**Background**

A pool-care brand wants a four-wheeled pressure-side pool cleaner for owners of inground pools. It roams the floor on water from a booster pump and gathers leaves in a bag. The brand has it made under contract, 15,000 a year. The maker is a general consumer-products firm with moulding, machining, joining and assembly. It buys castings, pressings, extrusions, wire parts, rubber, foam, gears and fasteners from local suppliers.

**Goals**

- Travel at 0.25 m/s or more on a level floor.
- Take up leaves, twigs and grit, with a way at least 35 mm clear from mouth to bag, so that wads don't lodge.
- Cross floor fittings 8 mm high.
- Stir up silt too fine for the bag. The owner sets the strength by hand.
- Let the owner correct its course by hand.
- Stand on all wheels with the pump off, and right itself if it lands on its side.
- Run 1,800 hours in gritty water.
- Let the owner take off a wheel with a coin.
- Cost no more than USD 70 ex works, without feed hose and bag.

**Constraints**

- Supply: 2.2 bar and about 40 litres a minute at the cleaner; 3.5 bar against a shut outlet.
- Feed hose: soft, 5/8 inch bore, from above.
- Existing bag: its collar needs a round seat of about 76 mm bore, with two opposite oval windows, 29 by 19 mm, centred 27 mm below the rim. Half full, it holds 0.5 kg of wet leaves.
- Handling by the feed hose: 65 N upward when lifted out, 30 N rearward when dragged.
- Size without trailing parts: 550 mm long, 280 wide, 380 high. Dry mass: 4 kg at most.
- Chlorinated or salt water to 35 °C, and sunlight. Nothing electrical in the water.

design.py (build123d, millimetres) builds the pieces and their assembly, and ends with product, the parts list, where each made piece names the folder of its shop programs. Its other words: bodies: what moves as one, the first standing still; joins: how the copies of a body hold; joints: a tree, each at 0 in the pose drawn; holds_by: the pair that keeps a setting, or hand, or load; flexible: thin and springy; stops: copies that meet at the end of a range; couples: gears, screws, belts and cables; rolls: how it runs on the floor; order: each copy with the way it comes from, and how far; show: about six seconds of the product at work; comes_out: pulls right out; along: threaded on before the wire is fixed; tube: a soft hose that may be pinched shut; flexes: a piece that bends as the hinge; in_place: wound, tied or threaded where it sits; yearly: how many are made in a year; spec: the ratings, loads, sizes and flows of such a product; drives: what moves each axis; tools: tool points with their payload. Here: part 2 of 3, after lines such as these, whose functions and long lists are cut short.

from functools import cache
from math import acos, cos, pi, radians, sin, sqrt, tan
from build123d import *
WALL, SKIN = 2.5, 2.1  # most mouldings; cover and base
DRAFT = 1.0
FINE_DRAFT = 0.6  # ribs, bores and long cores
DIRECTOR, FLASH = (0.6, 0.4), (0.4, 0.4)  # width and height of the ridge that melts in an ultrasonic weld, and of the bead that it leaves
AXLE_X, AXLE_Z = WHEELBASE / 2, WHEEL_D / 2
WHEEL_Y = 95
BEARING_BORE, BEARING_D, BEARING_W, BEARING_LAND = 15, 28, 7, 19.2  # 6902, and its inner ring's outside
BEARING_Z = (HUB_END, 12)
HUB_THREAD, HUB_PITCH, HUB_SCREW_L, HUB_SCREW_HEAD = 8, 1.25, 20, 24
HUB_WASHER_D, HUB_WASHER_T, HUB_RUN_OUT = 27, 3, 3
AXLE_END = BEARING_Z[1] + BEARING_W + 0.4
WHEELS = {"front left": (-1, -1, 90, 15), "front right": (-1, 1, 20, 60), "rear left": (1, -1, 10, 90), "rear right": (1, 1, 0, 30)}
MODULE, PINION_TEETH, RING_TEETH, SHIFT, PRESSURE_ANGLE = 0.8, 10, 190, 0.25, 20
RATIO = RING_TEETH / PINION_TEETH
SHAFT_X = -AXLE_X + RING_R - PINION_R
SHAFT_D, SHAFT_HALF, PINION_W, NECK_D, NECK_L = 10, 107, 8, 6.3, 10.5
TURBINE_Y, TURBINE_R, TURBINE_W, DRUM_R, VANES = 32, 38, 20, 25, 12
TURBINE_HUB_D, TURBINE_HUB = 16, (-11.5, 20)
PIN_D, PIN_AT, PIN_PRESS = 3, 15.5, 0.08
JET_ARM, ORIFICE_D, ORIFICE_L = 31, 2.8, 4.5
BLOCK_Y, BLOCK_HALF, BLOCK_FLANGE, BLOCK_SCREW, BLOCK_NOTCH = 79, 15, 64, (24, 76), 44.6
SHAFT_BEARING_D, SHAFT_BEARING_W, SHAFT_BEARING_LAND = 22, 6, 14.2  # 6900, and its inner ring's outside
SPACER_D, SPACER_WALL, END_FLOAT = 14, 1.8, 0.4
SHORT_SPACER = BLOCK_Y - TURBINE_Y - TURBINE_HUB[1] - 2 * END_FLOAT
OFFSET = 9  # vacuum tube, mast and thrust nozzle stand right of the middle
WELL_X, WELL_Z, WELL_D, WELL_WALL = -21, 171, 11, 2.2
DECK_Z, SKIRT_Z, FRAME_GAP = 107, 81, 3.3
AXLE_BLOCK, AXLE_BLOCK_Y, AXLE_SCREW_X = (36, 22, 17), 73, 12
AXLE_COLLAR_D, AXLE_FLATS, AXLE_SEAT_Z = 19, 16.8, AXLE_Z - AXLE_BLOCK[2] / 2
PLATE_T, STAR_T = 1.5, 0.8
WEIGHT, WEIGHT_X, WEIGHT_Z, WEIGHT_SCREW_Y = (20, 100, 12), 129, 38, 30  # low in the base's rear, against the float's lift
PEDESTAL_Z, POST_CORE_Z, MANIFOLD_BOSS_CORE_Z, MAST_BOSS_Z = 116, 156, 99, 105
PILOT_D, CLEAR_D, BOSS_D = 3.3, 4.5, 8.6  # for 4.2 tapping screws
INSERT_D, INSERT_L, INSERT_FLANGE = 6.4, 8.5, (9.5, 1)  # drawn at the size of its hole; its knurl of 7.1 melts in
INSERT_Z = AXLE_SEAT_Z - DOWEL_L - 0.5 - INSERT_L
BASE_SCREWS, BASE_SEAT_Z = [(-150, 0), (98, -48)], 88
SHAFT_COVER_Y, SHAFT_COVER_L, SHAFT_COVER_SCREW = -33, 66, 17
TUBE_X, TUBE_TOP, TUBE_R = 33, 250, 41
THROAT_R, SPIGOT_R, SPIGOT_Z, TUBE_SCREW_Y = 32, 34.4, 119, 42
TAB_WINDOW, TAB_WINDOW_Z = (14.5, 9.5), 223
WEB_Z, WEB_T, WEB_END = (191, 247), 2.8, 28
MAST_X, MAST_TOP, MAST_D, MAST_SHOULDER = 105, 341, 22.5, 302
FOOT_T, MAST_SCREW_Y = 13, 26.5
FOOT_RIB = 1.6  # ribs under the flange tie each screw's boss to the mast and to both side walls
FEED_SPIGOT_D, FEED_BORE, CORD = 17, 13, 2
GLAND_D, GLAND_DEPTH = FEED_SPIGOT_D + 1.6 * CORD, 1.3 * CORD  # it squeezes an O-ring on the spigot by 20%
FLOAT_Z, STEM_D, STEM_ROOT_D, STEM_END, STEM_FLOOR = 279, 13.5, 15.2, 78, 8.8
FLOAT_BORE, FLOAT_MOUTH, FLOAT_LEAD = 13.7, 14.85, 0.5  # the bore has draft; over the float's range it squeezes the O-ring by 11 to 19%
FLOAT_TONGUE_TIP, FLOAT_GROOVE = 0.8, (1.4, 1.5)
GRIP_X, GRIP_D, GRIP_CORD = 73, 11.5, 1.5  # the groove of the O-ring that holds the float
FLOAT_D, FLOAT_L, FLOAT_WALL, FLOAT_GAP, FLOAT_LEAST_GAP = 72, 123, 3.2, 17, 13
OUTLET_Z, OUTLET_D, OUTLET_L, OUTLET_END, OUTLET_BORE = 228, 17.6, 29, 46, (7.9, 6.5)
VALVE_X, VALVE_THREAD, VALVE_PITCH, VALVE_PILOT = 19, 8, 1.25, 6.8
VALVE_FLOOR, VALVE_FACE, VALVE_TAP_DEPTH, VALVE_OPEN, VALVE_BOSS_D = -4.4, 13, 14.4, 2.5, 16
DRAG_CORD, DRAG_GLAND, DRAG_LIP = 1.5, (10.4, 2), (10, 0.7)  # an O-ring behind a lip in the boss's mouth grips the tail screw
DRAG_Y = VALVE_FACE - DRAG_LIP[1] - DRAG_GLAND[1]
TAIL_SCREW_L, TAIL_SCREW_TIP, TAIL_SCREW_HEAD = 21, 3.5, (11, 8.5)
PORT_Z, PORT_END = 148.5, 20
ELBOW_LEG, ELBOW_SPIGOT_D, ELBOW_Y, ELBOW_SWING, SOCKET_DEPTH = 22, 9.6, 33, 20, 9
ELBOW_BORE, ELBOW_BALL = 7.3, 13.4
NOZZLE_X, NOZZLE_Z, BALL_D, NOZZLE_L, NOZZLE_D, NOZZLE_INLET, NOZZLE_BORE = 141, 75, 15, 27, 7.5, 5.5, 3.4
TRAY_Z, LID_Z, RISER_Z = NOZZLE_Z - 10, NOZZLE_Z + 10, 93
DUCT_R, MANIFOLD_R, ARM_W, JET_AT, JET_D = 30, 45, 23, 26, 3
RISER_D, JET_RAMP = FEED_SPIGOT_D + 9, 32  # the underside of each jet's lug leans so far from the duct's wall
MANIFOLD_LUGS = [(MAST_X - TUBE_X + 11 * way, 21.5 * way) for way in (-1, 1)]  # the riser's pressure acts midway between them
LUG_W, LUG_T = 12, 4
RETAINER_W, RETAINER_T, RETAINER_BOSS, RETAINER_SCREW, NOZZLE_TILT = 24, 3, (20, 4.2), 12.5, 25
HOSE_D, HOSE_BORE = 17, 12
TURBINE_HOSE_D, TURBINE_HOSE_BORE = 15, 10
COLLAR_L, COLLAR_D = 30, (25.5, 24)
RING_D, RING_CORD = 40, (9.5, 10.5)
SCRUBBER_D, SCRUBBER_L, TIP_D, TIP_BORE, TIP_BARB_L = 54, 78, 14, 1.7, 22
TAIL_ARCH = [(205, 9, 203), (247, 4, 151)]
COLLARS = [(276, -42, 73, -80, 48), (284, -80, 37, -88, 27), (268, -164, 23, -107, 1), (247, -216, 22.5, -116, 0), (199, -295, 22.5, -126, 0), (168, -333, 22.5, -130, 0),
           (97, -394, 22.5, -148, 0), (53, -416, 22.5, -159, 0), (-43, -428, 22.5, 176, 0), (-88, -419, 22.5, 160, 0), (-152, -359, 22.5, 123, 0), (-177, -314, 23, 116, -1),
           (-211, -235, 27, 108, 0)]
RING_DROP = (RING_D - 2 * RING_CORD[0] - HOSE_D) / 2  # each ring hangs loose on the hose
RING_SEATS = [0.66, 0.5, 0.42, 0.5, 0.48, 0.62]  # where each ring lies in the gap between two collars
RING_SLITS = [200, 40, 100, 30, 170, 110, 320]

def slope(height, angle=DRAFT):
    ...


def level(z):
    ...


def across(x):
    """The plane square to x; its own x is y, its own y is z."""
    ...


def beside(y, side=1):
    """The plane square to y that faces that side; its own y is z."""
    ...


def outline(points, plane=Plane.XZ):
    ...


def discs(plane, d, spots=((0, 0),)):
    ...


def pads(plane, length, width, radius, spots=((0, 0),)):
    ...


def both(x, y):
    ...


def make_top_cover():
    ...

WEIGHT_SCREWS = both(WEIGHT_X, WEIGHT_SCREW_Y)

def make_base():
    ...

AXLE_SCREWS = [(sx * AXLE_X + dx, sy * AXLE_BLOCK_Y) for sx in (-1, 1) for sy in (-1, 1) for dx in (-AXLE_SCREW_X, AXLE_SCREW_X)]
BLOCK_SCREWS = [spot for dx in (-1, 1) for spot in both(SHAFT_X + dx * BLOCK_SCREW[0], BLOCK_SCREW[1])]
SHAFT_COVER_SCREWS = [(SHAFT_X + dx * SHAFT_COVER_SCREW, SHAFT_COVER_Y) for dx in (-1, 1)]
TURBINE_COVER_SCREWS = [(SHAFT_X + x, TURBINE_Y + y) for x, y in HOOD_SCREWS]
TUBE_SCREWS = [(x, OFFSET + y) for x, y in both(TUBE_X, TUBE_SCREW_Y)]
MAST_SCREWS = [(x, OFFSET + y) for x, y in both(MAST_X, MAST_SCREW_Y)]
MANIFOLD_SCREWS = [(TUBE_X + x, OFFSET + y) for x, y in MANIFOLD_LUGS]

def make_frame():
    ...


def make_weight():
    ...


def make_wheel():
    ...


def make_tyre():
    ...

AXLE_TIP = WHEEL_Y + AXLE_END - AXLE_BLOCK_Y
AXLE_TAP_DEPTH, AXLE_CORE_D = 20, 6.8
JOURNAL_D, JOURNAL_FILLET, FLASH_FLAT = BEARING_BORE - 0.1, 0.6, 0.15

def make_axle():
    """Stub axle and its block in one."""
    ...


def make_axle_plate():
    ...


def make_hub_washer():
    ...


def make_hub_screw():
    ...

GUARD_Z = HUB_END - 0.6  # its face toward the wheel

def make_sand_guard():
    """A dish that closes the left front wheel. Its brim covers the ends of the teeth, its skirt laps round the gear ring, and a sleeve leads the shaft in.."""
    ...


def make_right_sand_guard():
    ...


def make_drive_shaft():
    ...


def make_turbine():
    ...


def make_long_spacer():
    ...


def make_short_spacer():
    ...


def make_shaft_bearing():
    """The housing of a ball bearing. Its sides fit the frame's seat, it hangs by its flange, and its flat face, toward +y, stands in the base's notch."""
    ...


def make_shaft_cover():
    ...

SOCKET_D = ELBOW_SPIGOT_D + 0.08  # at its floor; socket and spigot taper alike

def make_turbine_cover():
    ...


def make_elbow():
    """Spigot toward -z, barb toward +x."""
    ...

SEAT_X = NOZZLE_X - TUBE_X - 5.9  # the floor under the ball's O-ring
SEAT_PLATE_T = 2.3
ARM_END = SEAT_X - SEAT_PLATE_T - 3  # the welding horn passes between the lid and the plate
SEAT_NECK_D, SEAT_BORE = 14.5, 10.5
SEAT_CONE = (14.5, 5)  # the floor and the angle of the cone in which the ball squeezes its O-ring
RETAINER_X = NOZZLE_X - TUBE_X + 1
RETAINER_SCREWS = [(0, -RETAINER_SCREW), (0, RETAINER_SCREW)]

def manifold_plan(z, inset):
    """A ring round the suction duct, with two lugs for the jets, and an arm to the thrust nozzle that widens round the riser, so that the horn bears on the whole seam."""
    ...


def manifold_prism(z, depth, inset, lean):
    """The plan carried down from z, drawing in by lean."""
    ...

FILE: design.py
def manifold_tray(wall):
    """The body's outside, or with wall the channel in it. The jets' lugs rise out of the duct's wall as ramps, so that leaves slide past."""
    depth, foot = LID_Z - TRAY_Z - wall, DUCT_R + 0.2 + wall / cos(radians(JET_RAMP))
    with BuildPart() as tray:
        add(manifold_prism(LID_Z, depth, wall, slope(depth)))
        revolve(outline([(0, TRAY_Z), (foot, TRAY_Z), (foot - slope(LID_Z - TRAY_Z, JET_RAMP), LID_Z), (0, LID_Z)]), Axis.Z, mode=Mode.SUBTRACT)
    return tray.part


def make_manifold_body():
    with BuildPart() as plate:
        for way in (1, -1):
            extrude(pads(level(LID_Z), 20, ARM_W + 1.8, 0, [(SEAT_X - SEAT_PLATE_T + 10, 0)]), amount=30 * way, taper=FINE_DRAFT)
        extrude(pads(across(SEAT_X), ARM_W + 3, 2 * RETAINER_SCREW + 10, 7, [(0, NOZZLE_Z)]), amount=-SEAT_PLATE_T - 1, mode=Mode.INTERSECT)
    with BuildPart() as body:
        add(manifold_tray(0))
        with BuildSketch(across(ARM_END - 1)):
            with BuildLine():
                r = SEAT_NECK_D / 2
                ThreePointArc((-r, NOZZLE_Z - 0.3), (0, NOZZLE_Z - r), (r, NOZZLE_Z - 0.3))
                Polyline((r, NOZZLE_Z - 0.3), (r + 0.2, LID_Z), (-r - 0.2, LID_Z), (-r, NOZZLE_Z - 0.3))
            make_face()
        extrude(amount=SEAT_X - ARM_END)
        for x, y in MANIFOLD_LUGS:
            extrude(pads(level(LID_Z), LUG_W, 2 * LUG_W, 5, [(x, y * (1 - LUG_W / 2 / abs(y)))]), amount=-LUG_T, taper=DRAFT)
        add(plate.part)
        add(manifold_tray(WALL), mode=Mode.SUBTRACT)
        add(manifold_prism(LID_Z, FLASH[1] + 0.2, WALL + 0.1 - FLASH[0], 0.02), mode=Mode.SUBTRACT)  # the flash trap
        extrude(discs(level(LID_Z), CLEAR_D, MANIFOLD_LUGS), amount=-LUG_T, mode=Mode.SUBTRACT)
        screws = [(y, NOZZLE_Z + z) for y, z in RETAINER_SCREWS]
        extrude(discs(across(SEAT_X), BALL_D + 5.6, [(0, NOZZLE_Z)]), amount=RETAINER_X - SEAT_X, taper=DRAFT)
        extrude(discs(across(SEAT_X), BOSS_D, screws), amount=RETAINER_X - SEAT_X, taper=DRAFT)
        extrude(discs(across(SEAT_X), SEAT_CONE[0], [(0, NOZZLE_Z)]), amount=RETAINER_X - SEAT_X, taper=-SEAT_CONE[1], mode=Mode.SUBTRACT)
        extrude(discs(across(SEAT_X), SEAT_BORE, [(0, NOZZLE_Z)]), amount=ARM_END - WALL - 1 - SEAT_X, taper=DRAFT, mode=Mode.SUBTRACT)
        extrude(discs(across(RETAINER_X), PILOT_D, screws), amount=SEAT_X - SEAT_PLATE_T - RETAINER_X, mode=Mode.SUBTRACT)
    return body.part


JET_TOP = LID_Z + 16


def manifold_bead(width, height, middle, lean):
    """A ridge under the lid, along the seam, that far in from its edge."""
    with BuildPart() as bead:
        add(manifold_prism(LID_Z, height, middle - width / 2, lean))
        add(manifold_prism(LID_Z, height, middle + width / 2, -lean), mode=Mode.SUBTRACT)
    return bead.part


def manifold_lid(welded):
    """As moulded it has an energy director along the middle of the body's wall."""
    riser, jets = [(MAST_X - TUBE_X, 0)], [(-JET_AT, 0), (JET_AT, 0)]
    with BuildPart() as lid:
        extrude(manifold_plan(LID_Z, 0), amount=WALL)
        # A tongue locates it in the body for welding, and keeps the flash out of the channel
        extrude(manifold_plan(LID_Z, WALL + 0.15), amount=-1.5)
        extrude(manifold_plan(LID_Z, WALL + 1.35), amount=-1.5, mode=Mode.SUBTRACT)
        add(manifold_bead(FLASH[0] + 0.2, FLASH[1], WALL, 0.01) if welded else manifold_bead(*DIRECTOR, WALL / 2 - 0.2, 0.4 * DIRECTOR[0]))
        extrude(discs(level(LID_Z), RISER_D, riser), amount=RISER_Z - LID_Z, taper=DRAFT)
        extrude(discs(level(LID_Z + WALL), 8.6, jets), amount=JET_TOP - LID_Z - WALL, taper=5)
        extrude(discs(level(RISER_Z), FEED_SPIGOT_D + 0.3, riser), amount=LID_Z - RISER_Z, taper=FINE_DRAFT, mode=Mode.SUBTRACT)
        extrude(discs(level(RISER_Z), GLAND_D, riser), amount=-GLAND_DEPTH, mode=Mode.SUBTRACT)
        extrude(discs(level(RISER_Z), GLAND_D + 0.6, riser), amount=-0.6, taper=30, mode=Mode.SUBTRACT)
        extrude(discs(level(JET_TOP), JET_D, jets), amount=LID_Z - JET_TOP, taper=-3.5, mode=Mode.SUBTRACT)
    return lid.part


def make_manifold_lid():
    return manifold_lid(True)


def make_thrust_nozzle():
    """Its inlet stays inside the O-ring at full tilt."""
    r, stem, inlet = BALL_D / 2, NOZZLE_D / 2, NOZZLE_INLET / 2
    neck, mouth = sqrt(r**2 - stem**2), -sqrt(r**2 - inlet**2)
    with BuildPart() as nozzle:
        with BuildSketch(Plane.XZ):
            with BuildLine():
                ThreePointArc((inlet, mouth), (r, 0), (stem, neck))
                Polyline((stem, neck), (stem - 0.25, NOZZLE_L - 0.5), (stem - 0.7, NOZZLE_L), (NOZZLE_BORE / 2, NOZZLE_L), (2.2, 7), (inlet - 0.1, 2), (inlet, mouth))
            make_face()
        revolve(axis=Axis.Z)
    return nozzle.part


SOCKET_R = BALL_D / 2 + 0.08
BALL_AT = NOZZLE_X - TUBE_X - RETAINER_X


def retainer_mouth(z):
    """The radius of the cone against which the nozzle's stem stops at full tilt."""
    return (NOZZLE_D / 2 + 0.05) / cos(radians(NOZZLE_TILT)) + slope(z - BALL_AT, NOZZLE_TILT)


def make_nozzle_retainer():
    boss, top = RETAINER_BOSS
    with BuildPart() as retainer:
        extrude(pads(Plane.XY, RETAINER_W, 2 * RETAINER_SCREW + 10, 10), amount=RETAINER_T, taper=DRAFT)
        extrude(discs(level(RETAINER_T), boss), amount=top - RETAINER_T, taper=60)
        extrude(discs(level(RETAINER_T), BOSS_D, RETAINER_SCREWS), amount=top, mode=Mode.SUBTRACT)
        with Locations((0, 0, BALL_AT)):
            Sphere(SOCKET_R, mode=Mode.SUBTRACT)
        revolve(outline([(0, 1), (retainer_mouth(1), 1), (retainer_mouth(top), top), (0, top)]), Axis.Z, mode=Mode.SUBTRACT)
        extrude(discs(Plane.XY, CLEAR_D, RETAINER_SCREWS), amount=RETAINER_T, mode=Mode.SUBTRACT)
    return retainer.part


# ---------------------------------------------------------------- vacuum tube, mast and float

TUBE_WAIST = SPIGOT_Z + 0.5
TWIST_MARK = [(31, 3), (31, 8), (28.5, 7), (20, 10), (10, 11.5), (10, 10.5), (19, 8), (26, 4.5), (24, 3)]  # from the window's middle, and below the rim


def tab_windows():
    """The two windows into which the bag's collar latches."""
    with BuildPart() as windows:
        for side in (1, -1):
            for y, grow in ((30, 0), (45, 0.3)):
                with BuildSketch(beside(side * y, side)):
                    with Locations((0, TAB_WINDOW_Z)):
                        Ellipse(TAB_WINDOW[0] + grow, TAB_WINDOW[1] + grow)
            loft()
    return windows.part


def make_vacuum_tube():
    with BuildPart() as ears:
        for side in (1, -1):
            with BuildSketch(level(DECK_Z)):
                with BuildLine():
                    Polyline((4.4, side * (TUBE_SCREW_Y + 0.2)), (4.7, side * 36), (-4.7, side * 36), (-4.4, side * (TUBE_SCREW_Y + 0.2)))
                    ThreePointArc((4.4, side * (TUBE_SCREW_Y + 0.2)), (0, side * (TUBE_SCREW_Y + 4.4)), (-4.4, side * (TUBE_SCREW_Y + 0.2)))
                make_face()
            extrude(amount=18, dir=(0, 0, 1))
        revolve(outline([(0, DECK_Z), (50, DECK_Z), (50, DECK_Z + 13.5), (0, DECK_Z + 22)]), Axis.Z, mode=Mode.INTERSECT)
    with BuildPart() as sweeps:
        # Shallow sweeps beside each window show which way the bag's collar twists
        for side in (1, -1):
            for way in (1, -1):
                extrude(outline([(way * x, TUBE_TOP - down) for x, down in TWIST_MARK], beside(side * 20, side)), amount=25, dir=(0, side, 0))
        extrude(discs(level(TUBE_TOP - 20), 2 * TUBE_R - 1.2), amount=20, mode=Mode.SUBTRACT)
    with BuildPart() as tube:
        with BuildSketch(Plane.XZ):
            Polygon((SPIGOT_R + 0.7, DECK_Z), (37.5, DECK_Z), (37.5, 124), (35, 126), (39, 203), (TUBE_R - 0.5, 212), (TUBE_R, TUBE_TOP - 0.6), (TUBE_R - 0.6, TUBE_TOP),
                    (TUBE_R - 2.3, TUBE_TOP), (TUBE_R - 2.7, TUBE_TOP - 0.6), (TUBE_R - 3.2, 212), (36.4, 203), (THROAT_R + 0.2, TUBE_WAIST), (SPIGOT_R + 0.05, TUBE_WAIST), (SPIGOT_R + 0.2, DECK_Z + 0.5), align=None)
        revolve(axis=Axis.Z)
        add(ears.part)
        extrude(discs(level(DECK_Z), PILOT_D, both(0, TUBE_SCREW_Y)), amount=12.5, mode=Mode.SUBTRACT)
        # The fin that laps the mast's web
        with BuildSketch(Plane.XZ) as fin:
            Polygon((37.5, WEB_Z[0]), (MAST_X - TUBE_X - 12.3, WEB_Z[0] + 0.5), (MAST_X - TUBE_X - 12.3, WEB_Z[1]), (39.5, WEB_Z[1]), (39.5, 212), align=None)
            fillet(fin.vertices().group_by(Axis.X)[-1], 6)
        extrude(amount=WEB_T)
        add(tab_windows(), mode=Mode.SUBTRACT)
        add(sweeps.part, mode=Mode.SUBTRACT)
        # An arrow over each window shows where the bag's tabs go in
        for side in (1, -1):
            extrude(outline([(-2.5, TUBE_TOP - 10), (2.5, TUBE_TOP - 10), (0, TUBE_TOP - 4)], beside(side * (TUBE_R - 0.6), side)), amount=1, dir=(0, side, 0), mode=Mode.SUBTRACT)
    return tube.part


MAST_WAIST = MAST_SHOULDER - 2
MAST_BORE = (FEED_SPIGOT_D + 0.35, 13.85, 11.2, 12)  # at the foot, under and over the waist, at the tip


def mast_bore():
    """From the O-ring's groove in the foot to the tip."""
    wide, upper, narrow, tip = (d / 2 for d in MAST_BORE)
    groove, floor = GLAND_D / 2, PEDESTAL_Z + GLAND_DEPTH
    with BuildPart() as bore:
        revolve(outline([(0, PEDESTAL_Z), (-groove - 0.4, PEDESTAL_Z), (-groove, PEDESTAL_Z + 0.6), (-groove, floor), (-wide, floor), (-upper, MAST_WAIST - 2), (-narrow, MAST_WAIST), (-tip, MAST_TOP), (0, MAST_TOP)]), Axis.Z)
    return bore.part


def outlet_bore():
    """Round in the barb; at the tail screw it is no higher than the screw's tip."""
    step = VALVE_X + 5.5
    with BuildPart() as bore:
        extrude(discs(across(OUTLET_END), 8.6, [(0, OUTLET_Z)]), amount=step - OUTLET_END, taper=FINE_DRAFT)
        extrude(pads(across(step), *OUTLET_BORE, 3, [(0, OUTLET_Z)]), amount=4 - step, taper=FINE_DRAFT)
    return bore.part


def drag_gland():
    """The groove of the tail screw's O-ring, and the lip that keeps it in; the moulding is stripped off its pin."""
    (groove, width), (lip, _) = DRAG_GLAND, DRAG_LIP
    with BuildPart() as gland:
        revolve(outline([(0, DRAG_Y), (groove / 2, DRAG_Y), (groove / 2, DRAG_Y + width - 0.3), (lip / 2, DRAG_Y + width), (lip / 2 + 0.1, VALVE_FACE), (0, VALVE_FACE)], Plane((VALVE_X, 0, OUTLET_Z))), Axis((VALVE_X, 0, OUTLET_Z), (0, 1, 0)))
    return gland.part


def foot_hollows():
    """Pockets under the mast's flange, round the bosses of its screws and their ribs."""
    with BuildPart() as hollows:
        for side in (1, -1):
            extrude(outline([(10.3, 9 * side), (8, 32.6 * side), (-8, 32.6 * side), (-10.3, 9 * side)][::side], level(PEDESTAL_Z)), amount=FOOT_T - WALL, taper=DRAFT)
        revolve(outline([(0, PEDESTAL_Z), (12.4, PEDESTAL_Z), (12.6, PEDESTAL_Z + FOOT_T), (0, PEDESTAL_Z + FOOT_T)]), Axis.Z, mode=Mode.SUBTRACT)
        extrude(discs(level(PEDESTAL_Z + FOOT_T), BOSS_D, both(0, MAST_SCREW_Y)), amount=-FOOT_T, taper=DRAFT, mode=Mode.SUBTRACT)
        for length, width, spots in ((FOOT_RIB, 2 * MAST_SCREW_Y, [(0, 0)]), (MAST_D, FOOT_RIB, both(0, MAST_SCREW_Y))):
            extrude(pads(level(PEDESTAL_Z + FOOT_T), length, width, 0, spots), amount=-FOOT_T, taper=FINE_DRAFT, mode=Mode.SUBTRACT)
        extrude(discs(level(PEDESTAL_Z), PILOT_D + 0.1, both(0, MAST_SCREW_Y)), amount=FOOT_T + 0.1, taper=FINE_DRAFT)
    return hollows.part


def make_feed_mast():
    r, top = MAST_D / 2, PEDESTAL_Z + FOOT_T
    with BuildPart() as foot:
        with BuildSketch(level(PEDESTAL_Z)) as flange:
            Polygon((13.1, 0), (10, 35), (-10, 35), (-13.1, 0), (-10, -35), (10, -35), align=None)
            fillet(flange.vertices().filter_by(lambda v: abs(v.Y) > 1), 4)
        extrude(amount=FOOT_T + 1)
        ridge, eave = top + slope(MAST_SCREW_Y, 0.55), top - slope(40 - MAST_SCREW_Y, 0.55)
        extrude(outline([(-40, PEDESTAL_Z), (40, PEDESTAL_Z), (40, eave), (0, ridge), (-40, eave)], across(0)), amount=20, both=True, mode=Mode.INTERSECT)
        add(foot_hollows(), mode=Mode.SUBTRACT)
    with BuildPart() as mast:
        # The barb takes soft feed hose of 5/8 inch bore
        revolve(outline([(0, PEDESTAL_Z), (r, PEDESTAL_Z), (r, MAST_SHOULDER - 0.8), (r - 0.7, MAST_SHOULDER), (8.8, MAST_SHOULDER + 0.3), (8.8, 322), (8.2, 322.3), (8.2, MAST_TOP - 7), (9, MAST_TOP - 6.5), (9, MAST_TOP - 5.5), (7.4, MAST_TOP), (0, MAST_TOP)]), Axis.Z)
        add(foot.part)
        stem, root, barb = STEM_D / 2, STEM_ROOT_D / 2, HOSE_BORE / 2
        stop, fore, aft = r + FLOAT_LEAST_GAP + FLOAT_MOUTH / 2 + FLOAT_LEAD - root, GRIP_X - 0.7 * GRIP_CORD, GRIP_X + 0.7 * GRIP_CORD
        with BuildSketch(Plane.XZ.shift_origin((0, 0, FLOAT_Z))):
            with BuildLine():
                Polyline((r + 5, root), (stop, root), (stop, FLOAT_MOUTH / 2 - 0.2), (fore, stem), (fore, GRIP_D / 2), (aft, GRIP_D / 2), (aft, stem), (STEM_END - 1, stem), (STEM_END, stem - 0.8), (STEM_END, 0), (4, 0), (4, 10), (r - 3, 10))
                TangentArc((r + 5, root), (r - 3, 10), tangent=(-1, 0))
            make_face()
        revolve(axis=Axis((0, 0, FLOAT_Z), (1, 0, 0)))
        # Blends over and under the stem, and a rib along each side of its root
        with BuildSketch(Plane.XZ.shift_origin((0, 0, FLOAT_Z))):
            with BuildLine():
                RadiusArc((r + 9, root - 0.3), (r - 0.3, root + 9), 9.3)
                Polyline((r - 0.3, root + 9), (r - 2, root + 9), (r - 2, -root - 9), (r - 0.3, -root - 9))
                RadiusArc((r - 0.3, -root - 9), (r + 9, 0.3 - root), 9.3)
                Line((r + 9, 0.3 - root), (r + 9, root - 0.3))
            make_face()
        extrude(amount=1.5, both=True)
        extrude(pads(beside(0), FLOAT_LEAST_GAP + 4.5, 2.4, 1, [(2.5 - r - FLOAT_LEAST_GAP / 2, FLOAT_Z)]), amount=root + 0.7, both=True)
        # A keel runs from the rear of the mast into its foot
        with BuildSketch(level(top - 1)):
            Polygon((12.9, 0), (7, 8), (7, -8), align=None)
        with BuildSketch(level(top + 18)):
            Polygon((r - 0.1, 0), (7, 5.6), (7, -5.6), align=None)
        loft()
        revolve(outline([(0, 0), (0, OUTLET_D / 2), (OUTLET_L - 0.5, OUTLET_D / 2), (OUTLET_L, barb), (OUTLET_END - 4.5, barb), (OUTLET_END - 4, barb + 0.6), (OUTLET_END, barb - 0.5), (OUTLET_END, 0)], Plane.XZ.shift_origin((0, 0, OUTLET_Z))), Axis((0, 0, OUTLET_Z), (1, 0, 0)))
        extrude(discs(beside(0), VALVE_BOSS_D, [(-VALVE_X, OUTLET_Z)]), amount=VALVE_FACE, taper=DRAFT)
        extrude(discs(beside(0), 14.8, [(0, PORT_Z)]), amount=PORT_END, taper=DRAFT)
        extrude(pads(beside(0), 20, WEB_Z[1] - WEB_Z[0], 5, [(WEB_END - 10, sum(WEB_Z) / 2)]), amount=WEB_T)
        extrude(pads(beside(WEB_T), 14, 2.2, 1, [(WEB_END - 12, WEB_Z[1] - 1.3)]), amount=3, taper=DRAFT)
        # Passages
        add(mast_bore(), mode=Mode.SUBTRACT)
        add(outlet_bore(), mode=Mode.SUBTRACT)
        extrude(discs(across(STEM_END), 9.5, [(0, FLOAT_Z)]), amount=STEM_FLOOR - STEM_END, taper=FINE_DRAFT, mode=Mode.SUBTRACT)
        extrude(discs(beside(VALVE_FACE), VALVE_PILOT, [(-VALVE_X, OUTLET_Z)]), amount=VALVE_FLOOR - VALVE_FACE, mode=Mode.SUBTRACT)
        extrude(discs(beside(VALVE_FACE), VALVE_THREAD, [(-VALVE_X, OUTLET_Z)]), amount=-VALVE_TAP_DEPTH, mode=Mode.SUBTRACT)
        add(drag_gland(), mode=Mode.SUBTRACT)
        extrude(discs(beside(PORT_END - SOCKET_DEPTH), SOCKET_D, [(0, PORT_Z)]), amount=SOCKET_DEPTH, taper=-FINE_DRAFT, mode=Mode.SUBTRACT)
        extrude(discs(beside(PORT_END), ELBOW_BORE + 0.6, [(0, PORT_Z)]), amount=-PORT_END, taper=FINE_DRAFT, mode=Mode.SUBTRACT)
    return mast.part


TAIL_SCREW_RUN_OUT, TAIL_SCREW_CHAMFER = 2, 0.7


def make_tail_screw():
    """The O-ring in the boss keeps its setting; the little that weeps along the thread goes into the pool."""
    tip, r, head, end = VALVE_PILOT / 2 - 0.1, VALVE_THREAD / 2, TAIL_SCREW_HEAD[0] / 2, TAIL_SCREW_L + TAIL_SCREW_HEAD[1]
    edge = TAIL_SCREW_CHAMFER
    with BuildPart() as screw:
        revolve(outline([(0, 0), (tip - 0.3, 0), (tip, 0.3), (tip, TAIL_SCREW_TIP), (r, TAIL_SCREW_TIP + r - tip), (r, TAIL_SCREW_L),
                         (head - edge, TAIL_SCREW_L), (head, TAIL_SCREW_L + edge), (head, end - edge), (head - edge, end), (0, end)]), Axis.Z)
    return screw.part


def float_room(wall):
    """Half of the float's body, less wall."""
    r, end = FLOAT_D / 2, FLOAT_L / 2
    curve = Edge.make_spline([(r, 0), (r - 0.8, 18), (r - 3.6, 35), (26, end - 12), (17.5, end - 3), (11, end)], [(-0.035, 1), (-1, 0)])
    inner = [curve @ (k / 10) + (curve % (k / 10)).cross(Vector(0, 0, -wall)) for k in range(1, 10)]
    with BuildPart() as body:
        with BuildSketch(Plane.XZ):
            with BuildLine():
                Spline((r - wall, 0), *inner, (11, end - wall), tangents=((-0.035, 1), (-1, 0)))
                Polyline((11, end - wall), (0, end - wall), (0, 0), (r - wall, 0))
            make_face()
        revolve(axis=Axis.Z)
    return body.part


FLOAT_TUBE_R = FLOAT_BORE / 2 + FLOAT_WALL
FLOAT_SEAMS = ((FLOAT_D - FLOAT_WALL) / 2, FLOAT_TUBE_R - FLOAT_WALL / 2)  # radii of the two welds, which lie in one plane


def seam_rings(wide, narrow, z0, z1):
    """A ring of that section along each of the float's seams."""
    with BuildPart() as rings:
        for r in FLOAT_SEAMS:
            revolve(outline([(r - wide / 2, z0), (r + wide / 2, z0), (r + narrow / 2, z1), (r - narrow / 2, z1)]), Axis.Z)
    return rings.part


def float_half(front, welded=True):
    """Open toward -z. At shell and tube alike a tongue of the front half lies in a groove of the rear one.
    As moulded its tip is an energy director."""
    end, mouth, (width, depth) = FLOAT_L / 2, FLOAT_MOUTH / 2, FLOAT_GROOVE
    with BuildPart() as half:
        add(float_room(0))
        add(float_room(FLOAT_WALL), mode=Mode.SUBTRACT)
        revolve(outline([(0, 0), (FLOAT_TUBE_R, 0), (FLOAT_TUBE_R + slope(end, FINE_DRAFT), end - 1), (0, end - 1)]), Axis.Z)
        revolve(outline([(0, 0), (FLOAT_BORE / 2, 0), (mouth, end - FLOAT_LEAD), (mouth + FLOAT_LEAD, end), (0, end)]), Axis.Z, mode=Mode.SUBTRACT)
        if front:
            add(seam_rings(width - 0.1, FLOAT_TONGUE_TIP, 0, -depth))
            tip = FLOAT_TONGUE_TIP + FLASH[0]
            add(seam_rings(tip, tip, -depth, FLASH[1] - depth) if welded else seam_rings(DIRECTOR[0], 0.2 * DIRECTOR[0], -depth, -depth - DIRECTOR[1]))
        else:
            add(seam_rings(width, width - 0.1, 0, depth), mode=Mode.SUBTRACT)
    return half.part


def make_float_front():
    return float_half(True)


def make_float_rear():
    return float_half(False)

# ---------------------------------------------------------------- sweep tail


def make_collar():
    """The wide end, at z = 0, faces its ring; the narrow end grips the hose."""
    grip = HOSE_D / 2 - 0.4
    with BuildPart() as collar:
        with BuildSketch(Plane.XZ) as section:
            Polygon((grip + 1.1, 0), (COLLAR_D[0] / 2, 0), (COLLAR_D[1] / 2, COLLAR_L), (grip, COLLAR_L), (grip + 0.6, 0.5), align=None)
            fillet(section.vertices().filter_by(lambda v: v.X > grip + 2), 1)
        revolve(axis=Axis.Z)
    return collar.part


def make_wear_ring():
    with BuildPart() as ring:
        with BuildSketch(Plane.XZ):
            with Locations(((RING_D - RING_CORD[0]) / 2, 0)):
                Ellipse(RING_CORD[0] / 2, RING_CORD[1] / 2)
        revolve(axis=Axis.Z)
        # The slit by which it opens over the hose
        with Locations((RING_D / 2, 0, 0)):
            Box(RING_D, 1.1, RING_D, mode=Mode.SUBTRACT)
    return ring.part


TIP_L = SCRUBBER_L + 8


def make_tail_tip():
    """Its head stands out of the scrubber and keeps it on. The last collar squeezes the hose on its barb."""
    barb, r = HOSE_BORE / 2, TIP_D / 2
    with BuildPart() as tip:
        revolve(outline([(4.5, -TIP_BARB_L), (barb - 0.5, -TIP_BARB_L), (barb + 0.5, 4 - TIP_BARB_L), (barb, 4.5 - TIP_BARB_L), (barb, 0), (r, 0.2), (r, SCRUBBER_L), (r + 1.3, SCRUBBER_L + 0.3), (r + 1.3, SCRUBBER_L + 2.7),
                         (r - 2, TIP_L), (TIP_BORE / 2, TIP_L), (TIP_BORE / 2, TIP_L - 2), (3.5, TIP_L - 4)]), Axis.Z)
    return tip.part


SCRUBBER_BORE = TIP_D - 2


def make_scrubber():
    with BuildPart() as scrubber:
        with BuildSketch():
            Circle(SCRUBBER_D / 2)
            Circle(SCRUBBER_BORE / 2, mode=Mode.SUBTRACT)
        extrude(amount=SCRUBBER_L)
    return scrubber.part


def heading(turn, dip):
    return Vector(cos(radians(turn)) * cos(radians(dip)), sin(radians(turn)) * cos(radians(dip)), -sin(radians(dip)))


def station(at, way):
    """A place on a hose: z along it, x upward."""
    up = Vector(0, 0, 1)
    return Plane(at, x_dir=up - way * up.dot(way), z_dir=way).location


COLLAR_AXES = [(Vector(x, y, z), heading(turn, dip)) for x, y, z, turn, dip in COLLARS]
TAIL_ROOT = Vector(MAST_X + OUTLET_L + 1, OFFSET, OUTLET_Z)
TAIL_END = COLLAR_AXES[-1][0] + COLLAR_AXES[-1][1] * (COLLAR_L / 2 + RING_CORD[1] + 1.5)


def tail_bends():
    """The hose's curves from each collar to the next."""
    return [Edge.make_spline([a + u * COLLAR_L / 2, b - v * COLLAR_L / 2], [u, v]) for (a, u), (b, v) in zip(COLLAR_AXES, COLLAR_AXES[1:])]


RING_AXES = [(bend @ t, bend % t) for bend, t in zip(tail_bends()[::2], RING_SEATS)]
RING_AXES.append((TAIL_END - COLLAR_AXES[-1][1] * (RING_CORD[1] / 2 + 0.5), COLLAR_AXES[-1][1]))


def hose(edges, d, bore):
    path = Wire(edges)
    with BuildPart() as tube:
        with BuildSketch(Plane(edges[0] @ 0, z_dir=edges[0] % 0)):
            Circle(d / 2)
            Circle(bore / 2, mode=Mode.SUBTRACT)
        sweep(path=path)
    return tube.part


def make_tail_hose():
    straights = [Edge.make_line(at - way * COLLAR_L / 2, at + way * COLLAR_L / 2) for at, way in COLLAR_AXES]
    straights[-1] = Edge.make_line(straights[-1] @ 0, TAIL_END)
    barb = Edge.make_line(TAIL_ROOT, (MAST_X + OUTLET_END, OFFSET, OUTLET_Z))
    arch = Edge.make_spline([barb @ 1, *TAIL_ARCH, straights[0] @ 0], [barb % 1, straights[0] % 0])
    return hose([barb, arch, *[edge for pair in zip(straights, tail_bends()) for edge in pair], straights[-1]], HOSE_D, HOSE_BORE)


MAST_ELBOW = Plane((MAST_X, OFFSET + ELBOW_Y, PORT_Z), x_dir=(-1, 0, 0), z_dir=(0, 1, 0))
HOOD_ELBOW = Plane((SHAFT_X - JET_ARM, TURBINE_Y, PORT_Z), x_dir=heading(ELBOW_SWING, 0), z_dir=(0, 0, 1))


def make_turbine_hose():
    first, last = (Edge.make_line(e.origin + e.x_dir * a, e.origin + e.x_dir * b) for e, a, b in ((MAST_ELBOW, 7.5, ELBOW_LEG), (HOOD_ELBOW, ELBOW_LEG, 7.5)))
    bow = Edge.make_spline([first @ 1, (TUBE_X, OFFSET + 46, PORT_Z), (-20, OFFSET + 44, PORT_Z), last @ 0], [first % 1, last % 0])
    return hose([first, bow, last], TURBINE_HOSE_D, TURBINE_HOSE_BORE)


# ---------------------------------------------------------------- bought parts


def make_tail_clip():
    """A ring whose toothed jaws hook into each other, under the hose."""
    r = HOSE_D / 2 - 0.3
    with BuildPart() as clip:
        with BuildSketch():
            Circle(r + 2.2)
            Polygon((-5, 8), (-12, 12), (-14, 11), (-18, 10), (-18, -8), (-13, -10), (-5, -8), align=None)
            Circle(r, mode=Mode.SUBTRACT)
            Polygon((-7, -1), (-11, -1), (-11, 6), (-13.5, 7), *[(-13.5 - k % 2, 5 - 1.3 * k) for k in range(9)], (-13.5, -6), (-15, -6), *[(-15 + 0.6 - k % 2, -5.4 + 1.3 * k) for k in range(9)], (-14.4, 8), (-10, 7), (-10, 0), (-7, 0), align=None, mode=Mode.SUBTRACT)
        extrude(amount=3.5, both=True)
    return clip.part


def make_hose_tie():
    r = TURBINE_HOSE_D / 2 - 0.25
    with BuildPart() as tie:
        Cylinder(r + 1.3, 3.6)
        with Locations((0, -r - 2.5, 0)):
            Box(5, 4, 5)
        Hole(r)
    return tie.part


def ring(bore, d, height):
    with BuildPart() as part:
        Cylinder(d / 2, height, align=(Align.CENTER, Align.CENTER, Align.MIN))
        Hole(bore / 2)
    return part.part


def inner_ring(bore, land, width):
    with BuildPart() as inner:
        add(ring(bore, land - 0.1, width))
        chamfer(inner.edges().filter_by(GeomType.CIRCLE).group_by(SortBy.RADIUS)[0], JOURNAL_FILLET)
    return inner.part


def outer_ring(land, d, width):
    with BuildPart() as outer:
        add(ring(land, d, width))
        chamfer(outer.edges().filter_by(GeomType.CIRCLE).group_by(SortBy.RADIUS)[-1], 0.3)
    return outer.part


def make_bearing_inner():
    return inner_ring(BEARING_BORE, BEARING_LAND, BEARING_W)


def make_bearing_outer():
    return outer_ring(BEARING_LAND, BEARING_D, BEARING_W)


def make_turbine_bearing_inner():
    return inner_ring(SHAFT_D, SHAFT_BEARING_LAND, SHAFT_BEARING_W)


def make_turbine_bearing_outer():
    return outer_ring(SHAFT_BEARING_LAND, SHAFT_BEARING_D, SHAFT_BEARING_W)


def make_star_washer():
    return ring(5.3, 10, STAR_T)


def make_insert():
    """Set from below: the screw draws its flange against the boss, so that it can't be jacked out."""
    with BuildPart() as insert:
        Cylinder(INSERT_D / 2, INSERT_L, align=(Align.CENTER, Align.CENTER, Align.MIN))
        Cylinder(INSERT_FLANGE[0] / 2, INSERT_FLANGE[1], align=(Align.CENTER, Align.CENTER, Align.MAX))
        Hole(2.5)
    return insert.part


def make_cross_pin():
    """A slotted spring pin, 3.3 across when free."""
    with BuildPart() as pin:
        Cylinder((PIN_D + PIN_PRESS) / 2, TURBINE_HUB_D, align=(Align.CENTER, Align.CENTER, Align.MIN))
        chamfer(pin.edges().filter_by(GeomType.CIRCLE), 0.3)
        Hole(PIN_D / 2 - 0.6)
        with Locations((0, PIN_D / 2, 0)):
            Box(0.3, PIN_D, 2 * TURBINE_HUB_D, mode=Mode.SUBTRACT)
    return pin.part


def o_ring(bore, cord=CORD):
    with BuildPart() as seal:
        Torus((bore + cord) / 2, cord / 2)
    return seal.part


def make_feed_seal():
    return o_ring(FEED_SPIGOT_D)


def make_ball_seal():
    return o_ring(11)


def make_float_ring():
    return o_ring(GRIP_D, GRIP_CORD)


def make_drag_ring():
    return o_ring(VALVE_THREAD - 0.5, DRAG_CORD)


def pan_screw(d, length, head, height, point):
    with BuildPart() as screw:
        revolve(outline([(0, -length), (point[0] / 2, -length), (d / 2, point[1] - length), (d / 2, 0), (head / 2, 0), (head / 2, 0.5 * height), (0.44 * head, 0.8 * height), (0.32 * head, height), (0, height)]), Axis.Z)
        with BuildSketch(level(height)):
            Rectangle(d, 1)
            Rectangle(1, d)
        extrude(amount=-0.6 * height, mode=Mode.SUBTRACT)
    return screw.part


def tapping_screw(length):
    return pan_screw(4.2, length, 8, 3.5, (0.8, 3.36))


def make_short_screw():
    return tapping_screw(13)


def make_medium_screw():
    return tapping_screw(16)


def make_long_screw():
    return tapping_screw(22)


def make_axle_screw():
    return pan_screw(5, 30, 9.5, 3.7, (3.8, 0.6))


# ---------------------------------------------------------------- assembly


def hub(sx, side, z=0, turn=0):
    """On a wheel's axis, z outward from its tyre's inner face."""
    return Pos(sx * AXLE_X, 0, AXLE_Z) * beside(side * (WHEEL_Y + z), side).location * Rot(0, 0, turn)


def in_mesh(turn):
    return round(turn * RING_TEETH / 360) * 360 / RING_TEETH


def on_shaft(y):
    return Pos(SHAFT_X, 0, AXLE_Z) * beside(y).location


def rearward(x, z, way=1):
    return Plane((x, OFFSET, z), x_dir=(0, 1, 0), z_dir=(way, 0, 0)).location


def from_above(spots, z):
    return [Pos(x, y, z) for x, y in spots]


def from_below(spots, z):
    return [Pos(x, y, z) * Rot(180, 0, 0) for x, y in spots]


FLOAT_X = MAST_X + MAST_D / 2 + FLOAT_GAP + FLOAT_L / 2
PLATE_Z = AXLE_SEAT_Z + AXLE_BLOCK[2]
VALVE_AT = (MAST_X + VALVE_X, OFFSET + VALVE_FLOOR + VALVE_OPEN, OUTLET_Z)

if __name__ == "__main__":
    corners = list(WHEELS.values())
    tail_way = COLLAR_AXES[-1][1]
    collar_places = [station(at + way * s * COLLAR_L / 2, way * -s) for (at, way), s in zip(COLLAR_AXES, [1, -1] * 7)]
    wheel, tyre, axle, plate = make_wheel(), make_tyre(), make_axle(), make_axle_plate()
    turbine_inner, turbine_outer = make_turbine_bearing_inner(), make_turbine_bearing_outer()
    hub_screw, hub_washer, inner, outer = make_hub_screw(), make_hub_washer(), make_bearing_inner(), make_bearing_outer()
    block, elbow, tie, collar, wear_ring = make_shaft_bearing(), make_elbow(), make_hose_tie(), make_collar(), make_wear_ring()
    short, medium, long = make_short_screw(), make_medium_screw(), make_long_screw()
    axle_screw, star, insert, seal = make_axle_screw(), make_star_washer(), make_insert(), make_feed_seal()
    assembly = Compound(children=[
        Location() * make_frame(),  # Frame-1
        Location() * make_base(),  # Base-1
        Location() * make_top_cover(),  # Top cover-1
        Pos(WEIGHT_X, 0, WEIGHT_Z) * make_weight(),  # Weight-1
        *[hub(sx, side, 0, in_mesh(turn)) * wheel for sx, side, turn, _ in corners],  # Wheel
        *[hub(sx, side, 0, in_mesh(turn)) * tyre for sx, side, turn, _ in corners],  # Tyre
        *[hub(sx, side, z) * outer for sx, side, _, _ in corners for z in BEARING_Z],  # Bearing outer ring
        *[hub(sx, side, z) * inner for sx, side, _, _ in corners for z in BEARING_Z],  # Bearing inner ring
        *[hub(sx, side, AXLE_END) * hub_washer for sx, side, _, _ in corners],  # Hub washer
        *[hub(sx, side, AXLE_END + HUB_WASHER_T, turn) * hub_screw for sx, side, _, turn in corners],  # Hub screw
        *[Pos(sx * AXLE_X, side * AXLE_BLOCK_Y, AXLE_Z) * Rot(0, 0, 90 - 90 * side) * axle for sx, side, _, _ in corners],  # Axle
        *[Pos(sx * AXLE_X, side * AXLE_BLOCK_Y, PLATE_Z) * plate for sx, side, _, _ in corners],  # Axle plate
        *[place * star for place in from_above(AXLE_SCREWS, PLATE_Z + PLATE_T)],  # Star washer
        *[place * axle_screw for place in from_above(AXLE_SCREWS, PLATE_Z + PLATE_T + STAR_T)],  # Axle screw
        *[place * insert for place in from_above(AXLE_SCREWS, INSERT_Z)],  # Insert
        hub(-1, -1, GUARD_Z) * make_sand_guard(),  # Sand guard-1
        hub(-1, 1, GUARD_Z, 180) * make_right_sand_guard(),  # Right sand guard-1
        on_shaft(0) * make_drive_shaft(),  # Drive shaft-1
        on_shaft(TURBINE_Y) * make_turbine(),  # Turbine-1
        Pos(SHAFT_X, TURBINE_Y + PIN_AT, AXLE_Z - TURBINE_HUB_D / 2) * make_cross_pin(),  # Cross pin-1
        on_shaft(END_FLOAT - BLOCK_Y) * make_long_spacer(),  # Long spacer-1
        on_shaft(BLOCK_Y - END_FLOAT - SHORT_SPACER) * make_short_spacer(),  # Short spacer-1
        *[Pos(SHAFT_X, side * BLOCK_Y, AXLE_Z) * Rot(0, 0, 90 - 90 * side) * block for side in (-1, 1)],  # Shaft bearing
        *[on_shaft(y) * turbine_outer for y in (-BLOCK_Y - SHAFT_BEARING_W, BLOCK_Y)],  # Turbine bearing outer ring
        *[on_shaft(y) * turbine_inner for y in (-BLOCK_Y - SHAFT_BEARING_W, BLOCK_Y)],  # Turbine bearing inner ring
        Pos(SHAFT_X, SHAFT_COVER_Y, DECK_Z) * make_shaft_cover(),  # Shaft cover-1
        Pos(SHAFT_X, TURBINE_Y, AXLE_Z) * make_turbine_cover(),  # Turbine cover-1
        *[end.location * elbow for end in (MAST_ELBOW, HOOD_ELBOW)],  # Elbow
        Location() * make_turbine_hose(),  # Turbine hose-1
        *[station(end.origin + end.x_dir * 12.5, end.x_dir) * tie for end in (MAST_ELBOW, HOOD_ELBOW)],  # Hose tie
        Pos(TUBE_X, OFFSET, 0) * make_manifold_body(),  # Manifold body-1
        Pos(TUBE_X, OFFSET, 0) * make_manifold_lid(),  # Manifold lid-1
        *[Pos(MAST_X, OFFSET, z) * seal for z in (PEDESTAL_Z + GLAND_DEPTH / 2, RISER_Z - GLAND_DEPTH / 2)],  # Feed seal
        rearward(TUBE_X + SEAT_X + 0.4 * CORD, NOZZLE_Z) * make_ball_seal(),  # Ball seal-1
        rearward(NOZZLE_X, NOZZLE_Z) * make_thrust_nozzle(),  # Thrust nozzle-1
        rearward(TUBE_X + RETAINER_X, NOZZLE_Z) * make_nozzle_retainer(),  # Nozzle retainer-1
        Pos(TUBE_X, OFFSET, 0) * make_vacuum_tube(),  # Vacuum tube-1
        Pos(MAST_X, OFFSET, 0) * make_feed_mast(),  # Feed mast-1
        Pos(VALVE_AT) * beside(0).location * make_tail_screw(),  # Tail screw-1
        Pos(MAST_X + VALVE_X, OFFSET + DRAG_Y + DRAG_CORD / 2, OUTLET_Z) * beside(0).location * make_drag_ring(),  # Drag ring-1
        rearward(MAST_X + GRIP_X, FLOAT_Z) * make_float_ring(),  # Float ring-1
        rearward(FLOAT_X, FLOAT_Z, -1) * make_float_front(),  # Float front-1
        rearward(FLOAT_X, FLOAT_Z) * make_float_rear(),  # Float rear-1
        Location() * make_tail_hose(),  # Tail hose-1
        station(TAIL_ROOT + Vector(8, 0, 0), Vector(1, 0, 0)) * make_tail_clip(),  # Tail clip-1
        *[place * collar for place in collar_places],  # Collar
        *[station(at, way) * Pos(-RING_DROP - 0.04, 0, 0) * Rot(0, 0, slit) * wear_ring for (at, way), slit in zip(RING_AXES, RING_SLITS)],  # Wear ring
        station(TAIL_END, tail_way) * make_tail_tip(),  # Tail tip-1
        station(TAIL_END, tail_way) * make_scrubber(),  # Scrubber-1
        *[place * short for place in from_above(BLOCK_SCREWS, DECK_Z + 3)],  # Short screw
        *[place * short for place in from_above(SHAFT_COVER_SCREWS + TURBINE_COVER_SCREWS, DECK_Z + WALL)],  # Short screw
        *[place * short for place in from_below(TUBE_SCREWS, DECK_Z - WALL) + from_below(BASE_SCREWS, BASE_SEAT_Z - WALL)],  # Short screw
        *[rearward(TUBE_X + RETAINER_X + RETAINER_T, NOZZLE_Z + z) * short for _, z in RETAINER_SCREWS],  # Short screw
        *[place * long for place in from_above(WEIGHT_SCREWS, WEIGHT_Z + WEIGHT[2]) + from_below(MAST_SCREWS, MAST_BOSS_Z)],  # Long screw
        *[place * medium for place in from_below(MANIFOLD_SCREWS, LID_Z - LUG_T) + from_above([(WELL_X, 0)], WELL_Z + WALL)],  # Medium screw
    ])

WHITE, BLACK, BLUE, STEEL = "#f0eff2 plastic", "#101315 plastic", "#1c3a9a plastic", "stainless steel"
UP, DOWN, FORWARD, REARWARD = [0, 0, 1], [0, 0, -1], [-1, 0, 0], [1, 0, 0]


def made(name, material, finish, **more):
    return {name: {"folder": name.lower().replace(" ", "_"), "material": material, "finish": finish, **more}}


def copies(name, *numbers):
    return [f"{name}-{n}" for n in numbers]


def put(names, way, travel):
    return {"put": [names] if isinstance(names, str) else names, "from": way, "travel": travel}


def thread(male, d, pitch, start, end):
    return [{"male": male, "d": d, "pitch": pitch, "from": start, "to": end}]


def wheel_steps(n, side):
    out, back = [0, side, 0], [0, -side, 0]
    return [
        {"group": f"wheel {n}", "steps": [
            {"put": [f"Wheel-{n}"]},
            put([f"Bearing outer ring-{2 * n - 1}", f"Bearing inner ring-{2 * n - 1}"], back, 15),
            put([f"Bearing outer ring-{2 * n}", f"Bearing inner ring-{2 * n}"], out, 25),
            put(f"Tyre-{n}", out, 35)]},
        put(f"@wheel {n}", out, 40), put(f"Hub washer-{n}", out, 15), put(f"Hub screw-{n}", out, 30)]


def block_steps(n, side):
    return {"group": f"block {n}", "steps": [{"put": [f"Shaft bearing-{n}"]}, put([f"Turbine bearing outer ring-{n}", f"Turbine bearing inner ring-{n}"], [0, -side, 0], 20)]}


BEARING = "ball bearing 15 x 28 x 7, acetal rings, stainless 316 balls"
TURBINE_BEARING = "ball bearing 10 x 22 x 6, acetal rings, stainless 316 balls"
TURBINE_RPM = 30 * RATIO
SHUT = -360 * VALVE_OPEN / VALVE_PITCH
INLET = [MAST_X, OFFSET, MAST_TOP - 3]

# The supply is water at 2.2 bar from a booster pump, through the mast's barb; there is nothing electric.
# Turbine: port, elbow, hose, elbow, orifice 2.8. Suction: mast, frame, manifold, two jets of 3.
# Thrust: manifold, nozzle 3.4. Tail: outlet, tail screw, hose, tip 1.7. Stopping the pump stops all four.
# Under water the head weighs 3.9 N. About the front axle the float lifts with 2.5 N x 0.328 m, and the weight (1.7 N x 0.262 m) and the rest (4.7 N x 0.116 m) hold against it:
# the front wheels carry 3.3 N and the rear ones 0.6 N with the pump off. The tail's weight, suction and the drive's reaction add to the rear.
product = {
    "name": "Four-wheeled pressure-side pool cleaner",
    "yearly": 15000,
    "pieces": {
        **made("Top cover", "ABS", BLACK), **made("Base", "ABS", WHITE), **made("Frame", "ABS", WHITE), **made("Weight", "brass C360", "black paint"),
        **made("Wheel", "ABS", "#1d2022 plastic"), **made("Tyre", "TPU", "#ecebee plastic"), **made("Axle plate", "stainless steel 316", STEEL),
        **made("Axle", "acetal (POM)", BLACK, threads=thread(False, HUB_THREAD, HUB_PITCH, [0, AXLE_TIP, 0], [0, AXLE_TIP - AXLE_TAP_DEPTH, 0])),
        **made("Hub screw", "acetal (POM)", BLACK, threads=thread(True, HUB_THREAD, HUB_PITCH, [0, 0, -HUB_RUN_OUT], [0, 0, -HUB_SCREW_L])),
        **made("Hub washer", "acetal (POM)", BLACK), **made("Sand guard", "acetal (POM)", BLACK), **made("Right sand guard", "acetal (POM)", BLACK),
        **made("Drive shaft", "stainless steel 316", STEEL), **made("Turbine", "ABS", WHITE), **made("Shaft bearing", "acetal (POM)", "#2a56c8 plastic"),
        **made("Long spacer", "PVC", WHITE), **made("Short spacer", "PVC", WHITE), **made("Shaft cover", "ABS", WHITE), **made("Turbine cover", "ABS", WHITE),
        **made("Elbow", "ABS", WHITE), **made("Manifold body", "ABS", WHITE), **made("Manifold lid", "ABS", WHITE, set=True),
        **made("Thrust nozzle", "acetal (POM)", WHITE), **made("Nozzle retainer", "acetal (POM)", WHITE), **made("Vacuum tube", "ABS", WHITE),
        **made("Feed mast", "ABS", WHITE, threads=thread(False, VALVE_THREAD, VALVE_PITCH, [VALVE_X, DRAG_Y, OUTLET_Z], [VALVE_X, VALVE_FACE - VALVE_TAP_DEPTH, OUTLET_Z])),
        **made("Tail screw", "stainless steel 316", STEEL, threads=thread(True, VALVE_THREAD, VALVE_PITCH, [0, 0, TAIL_SCREW_TIP], [0, 0, TAIL_SCREW_L - TAIL_SCREW_RUN_OUT])),
        **made("Float front", "ABS", WHITE, set=True), **made("Float rear", "ABS", WHITE), **made("Collar", "PP", "#e8e6d8 plastic"), **made("Wear ring", "TPU", BLUE),
        **made("Tail tip", "acetal (POM)", WHITE), **made("Scrubber", "foam", "black foam"),
        "Tail hose": {"bought": "soft pool hose 12 x 17", "material": "TPE", "finish": "#cfd0d0 plastic", "tube": HOSE_D, "grams": 170},
        "Turbine hose": {"bought": "soft pool hose 10 x 15", "material": "TPE", "finish": "#a8a8a8 plastic", "tube": TURBINE_HOSE_D, "grams": 22},
        "Tail clip": {"bought": "ratchet hose clip 16 to 18, acetal", "material": "acetal (POM)", "finish": WHITE, "grams": 2},
        "Hose tie": {"bought": "cable tie 3.6, nylon, as hose clip", "material": "PA6", "finish": "#b8b8b8 plastic", "flexible": True, "grams": 0.5},
        "Bearing outer ring": {"bought": BEARING, "material": "acetal (POM)", "finish": WHITE, "grams": 4.5},
        "Bearing inner ring": {"bought": BEARING, "material": "acetal (POM)", "finish": WHITE, "grams": 1.1},
        "Turbine bearing outer ring": {"bought": TURBINE_BEARING, "material": "acetal (POM)", "finish": WHITE, "grams": 3},
        "Turbine bearing inner ring": {"bought": TURBINE_BEARING, "material": "acetal (POM)", "finish": WHITE, "grams": 0.7},
        "Feed seal": {"bought": "ORING 17x2", "material": "rubber EPDM"},
        "Ball seal": {"bought": "ORING 11x2", "material": "rubber EPDM"},
        "Float ring": {"bought": "ORING 11.5x1.5", "material": "rubber EPDM"},
        "Drag ring": {"bought": "ORING 7.5x1.5", "material": "rubber EPDM"},
        "Cross pin": {"bought": "slotted spring pin ISO 8752 3 x 16, stainless", "material": "stainless spring steel 301", "finish": STEEL, "grams": 0.6},
        "Insert": {"bought": "flanged heat-set insert M5 x 9.5, knurled, brass", "material": "brass C360", "finish": "brass", "grams": 1.4,
                   "threads": thread(False, 5, 0.8, [0, 0, INSERT_L], [0, 0, -INSERT_FLANGE[1]])},
        "Star washer": {"bought": "star lock washer DIN 6798 A 5.3, stainless A4", "material": "stainless steel 316", "finish": STEEL, "grams": 0.3},
        "Axle screw": {"bought": "ISO7045 M5x30", "material": "stainless steel 316", "finish": STEEL},
        "Short screw": {"bought": "TAPPING 4.2x13", "material": "stainless steel 316", "finish": STEEL},
        "Medium screw": {"bought": "TAPPING 4.2x16", "material": "stainless steel 316", "finish": STEEL},
        "Long screw": {"bought": "TAPPING 4.2x22", "material": "stainless steel 316", "finish": STEEL},
    },
    "bodies": {
        "chassis": ["Frame-1"],
        **{f"{name} wheel": [f"Wheel-{n}", f"Tyre-{n}", *copies("Bearing outer ring", 2 * n - 1, 2 * n)] for n, name in enumerate(WHEELS, 1)},
        "turbine": ["Drive shaft-1", "Turbine-1", "Cross pin-1", "Long spacer-1", "Short spacer-1", *copies("Turbine bearing inner ring", 1, 2)],
        "thrust nozzle": ["Thrust nozzle-1"],
        "tail screw": ["Tail screw-1"],
        "float": ["Float front-1", "Float rear-1"],
        "tail": ["Tail hose-1", *copies("Collar", *range(1, 14)), *copies("Wear ring", *range(1, 8)), "Tail tip-1", "Scrubber-1"],
    },
    "joins": [
        *[[f"Insert-{n}", "Frame-1", "press"] for n in range(1, 9)],  # they are set hot, and the plastic fills their knurls
        *[[f"Bearing outer ring-{n}", f"Wheel-{(n + 1) // 2}", "press"] for n in range(1, 9)],
        *[[f"Tyre-{n}", f"Wheel-{n}", "snap"] for n in range(1, 5)],  # stretched over the rim: its lips hold it and its lugs drive it
        *[[f"Turbine bearing outer ring-{n}", f"Shaft bearing-{n}", "press"] for n in (1, 2)],
        *[[f"Axle-{n}", "Frame-1", "press"] for n in range(1, 5)],
        ["Sand guard-1", "Axle-1", "press"], ["Right sand guard-1", "Axle-2", "press"],
        ["Cross pin-1", "Drive shaft-1", "press"], ["Cross pin-1", "Turbine-1", "press"],
        ["Manifold lid-1", "Manifold body-1", "weld"], ["Float front-1", "Float rear-1", "weld"],  # ultrasonic, then leak tested
        ["Elbow-1", "Feed mast-1", "glue"], ["Elbow-2", "Turbine cover-1", "glue"],
        *[["Turbine hose-1", f"Elbow-{n}", "press"] for n in (1, 2)],
        *[[f"Hose tie-{n}", "Turbine hose-1", "clamp"] for n in (1, 2)],
        ["Tail hose-1", "Feed mast-1", "press"], ["Tail clip-1", "Tail hose-1", "clamp"],
        *[[f"Collar-{n}", "Tail hose-1", "press"] for n in range(1, 14)],
        *[[f"Wear ring-{n}", "Tail hose-1", "rests"] for n in range(2, 8)],
        ["Tail tip-1", "Tail hose-1", "press"], ["Scrubber-1", "Tail tip-1", "press"],
    ],
    "joints": [
        {"name": "turbine", "type": "hinge", "on": "chassis", "moves": "turbine", "at": [SHAFT_X, 0, AXLE_Z], "axis": [0, -1, 0]},
        *[{"name": f"{name} wheel", "type": "hinge", "on": "chassis", "moves": f"{name} wheel", "at": [sx * AXLE_X, side * (WHEEL_Y + 7), AXLE_Z], "axis": [0, -1, 0]} for name, (sx, side, _, _) in WHEELS.items()],
        {"name": "thrust", "type": "ball", "on": "chassis", "moves": "thrust nozzle", "at": [NOZZLE_X, OFFSET, NOZZLE_Z], "axis": REARWARD, "range": [-NOZZLE_TILT, NOZZLE_TILT], "holds_by": ["Ball seal-1", "Thrust nozzle-1"]},
        {"name": "tail screw", "type": "screw", "on": "chassis", "moves": "tail screw", "at": VALVE_AT, "axis": [0, 1, 0], "pitch": VALVE_PITCH, "range": [SHUT, 8 * 360], "comes_out": True, "holds_by": ["Drag ring-1", "Tail screw-1"]},
        {"name": "float", "type": "slide", "on": "chassis", "moves": "float", "at": [FLOAT_X - FLOAT_L / 2, OFFSET, FLOAT_Z], "axis": REARWARD, "range": [FLOAT_LEAST_GAP - FLOAT_GAP, STEM_END - MAST_D / 2 - FLOAT_GAP + 1], "comes_out": True, "holds_by": ["Float ring-1", "Float front-1"]},
        {"name": "tail", "type": "hinge", "on": "chassis", "moves": "tail", "at": [MAST_X + OUTLET_END, OFFSET, OUTLET_Z], "axis": UP, "range": [-20, 70], "flexes": "Tail hose-1", "holds_by": "load"},
    ],
    "stops": [{"joint": "tail screw", "at": SHUT, "between": ["Tail screw-1", "Feed mast-1"]}, {"joint": "float", "at": FLOAT_LEAST_GAP - FLOAT_GAP, "between": ["Float front-1", "Feed mast-1"]}],
    "couples": [{"follows": f"front {side} wheel", "drive": "turbine", "ratio": 1 / RATIO, "between": [f"Wheel-{n}", "Drive shaft-1"]} for n, side in ((1, "left"), (2, "right"))],
    # Of 2.1 bar at the port, elbows and orifice leave a jet of 19 m/s: 2.2 N on an arm of 31, or 14 N at the tyres when stalled.
    # At 570 rpm the jet gives 0.062 N m and churning takes 0.046. The rest is what the tyres use, so the wheels run at 30 rpm, and at 35 without load
    "drives": [{"joint": "turbine", "by": ["Turbine cover-1", "Turbine-1"], "rated": 0.016, "peak": 0.068, "speed": 6 * TURBINE_RPM}],
    "rolls": {"along": FORWARD, "wheels": [[f"{name} wheel", f"Tyre-{n}"] for n, name in enumerate(WHEELS, 1)], "driven_by": "front left wheel"},
    "tools": [{"on": "Vacuum tube-1", "at": [TUBE_X, OFFSET, TUBE_TOP], "payload_kg": 0.5}],  # half a bag of wet leaves; the bag and the feed hose are left off
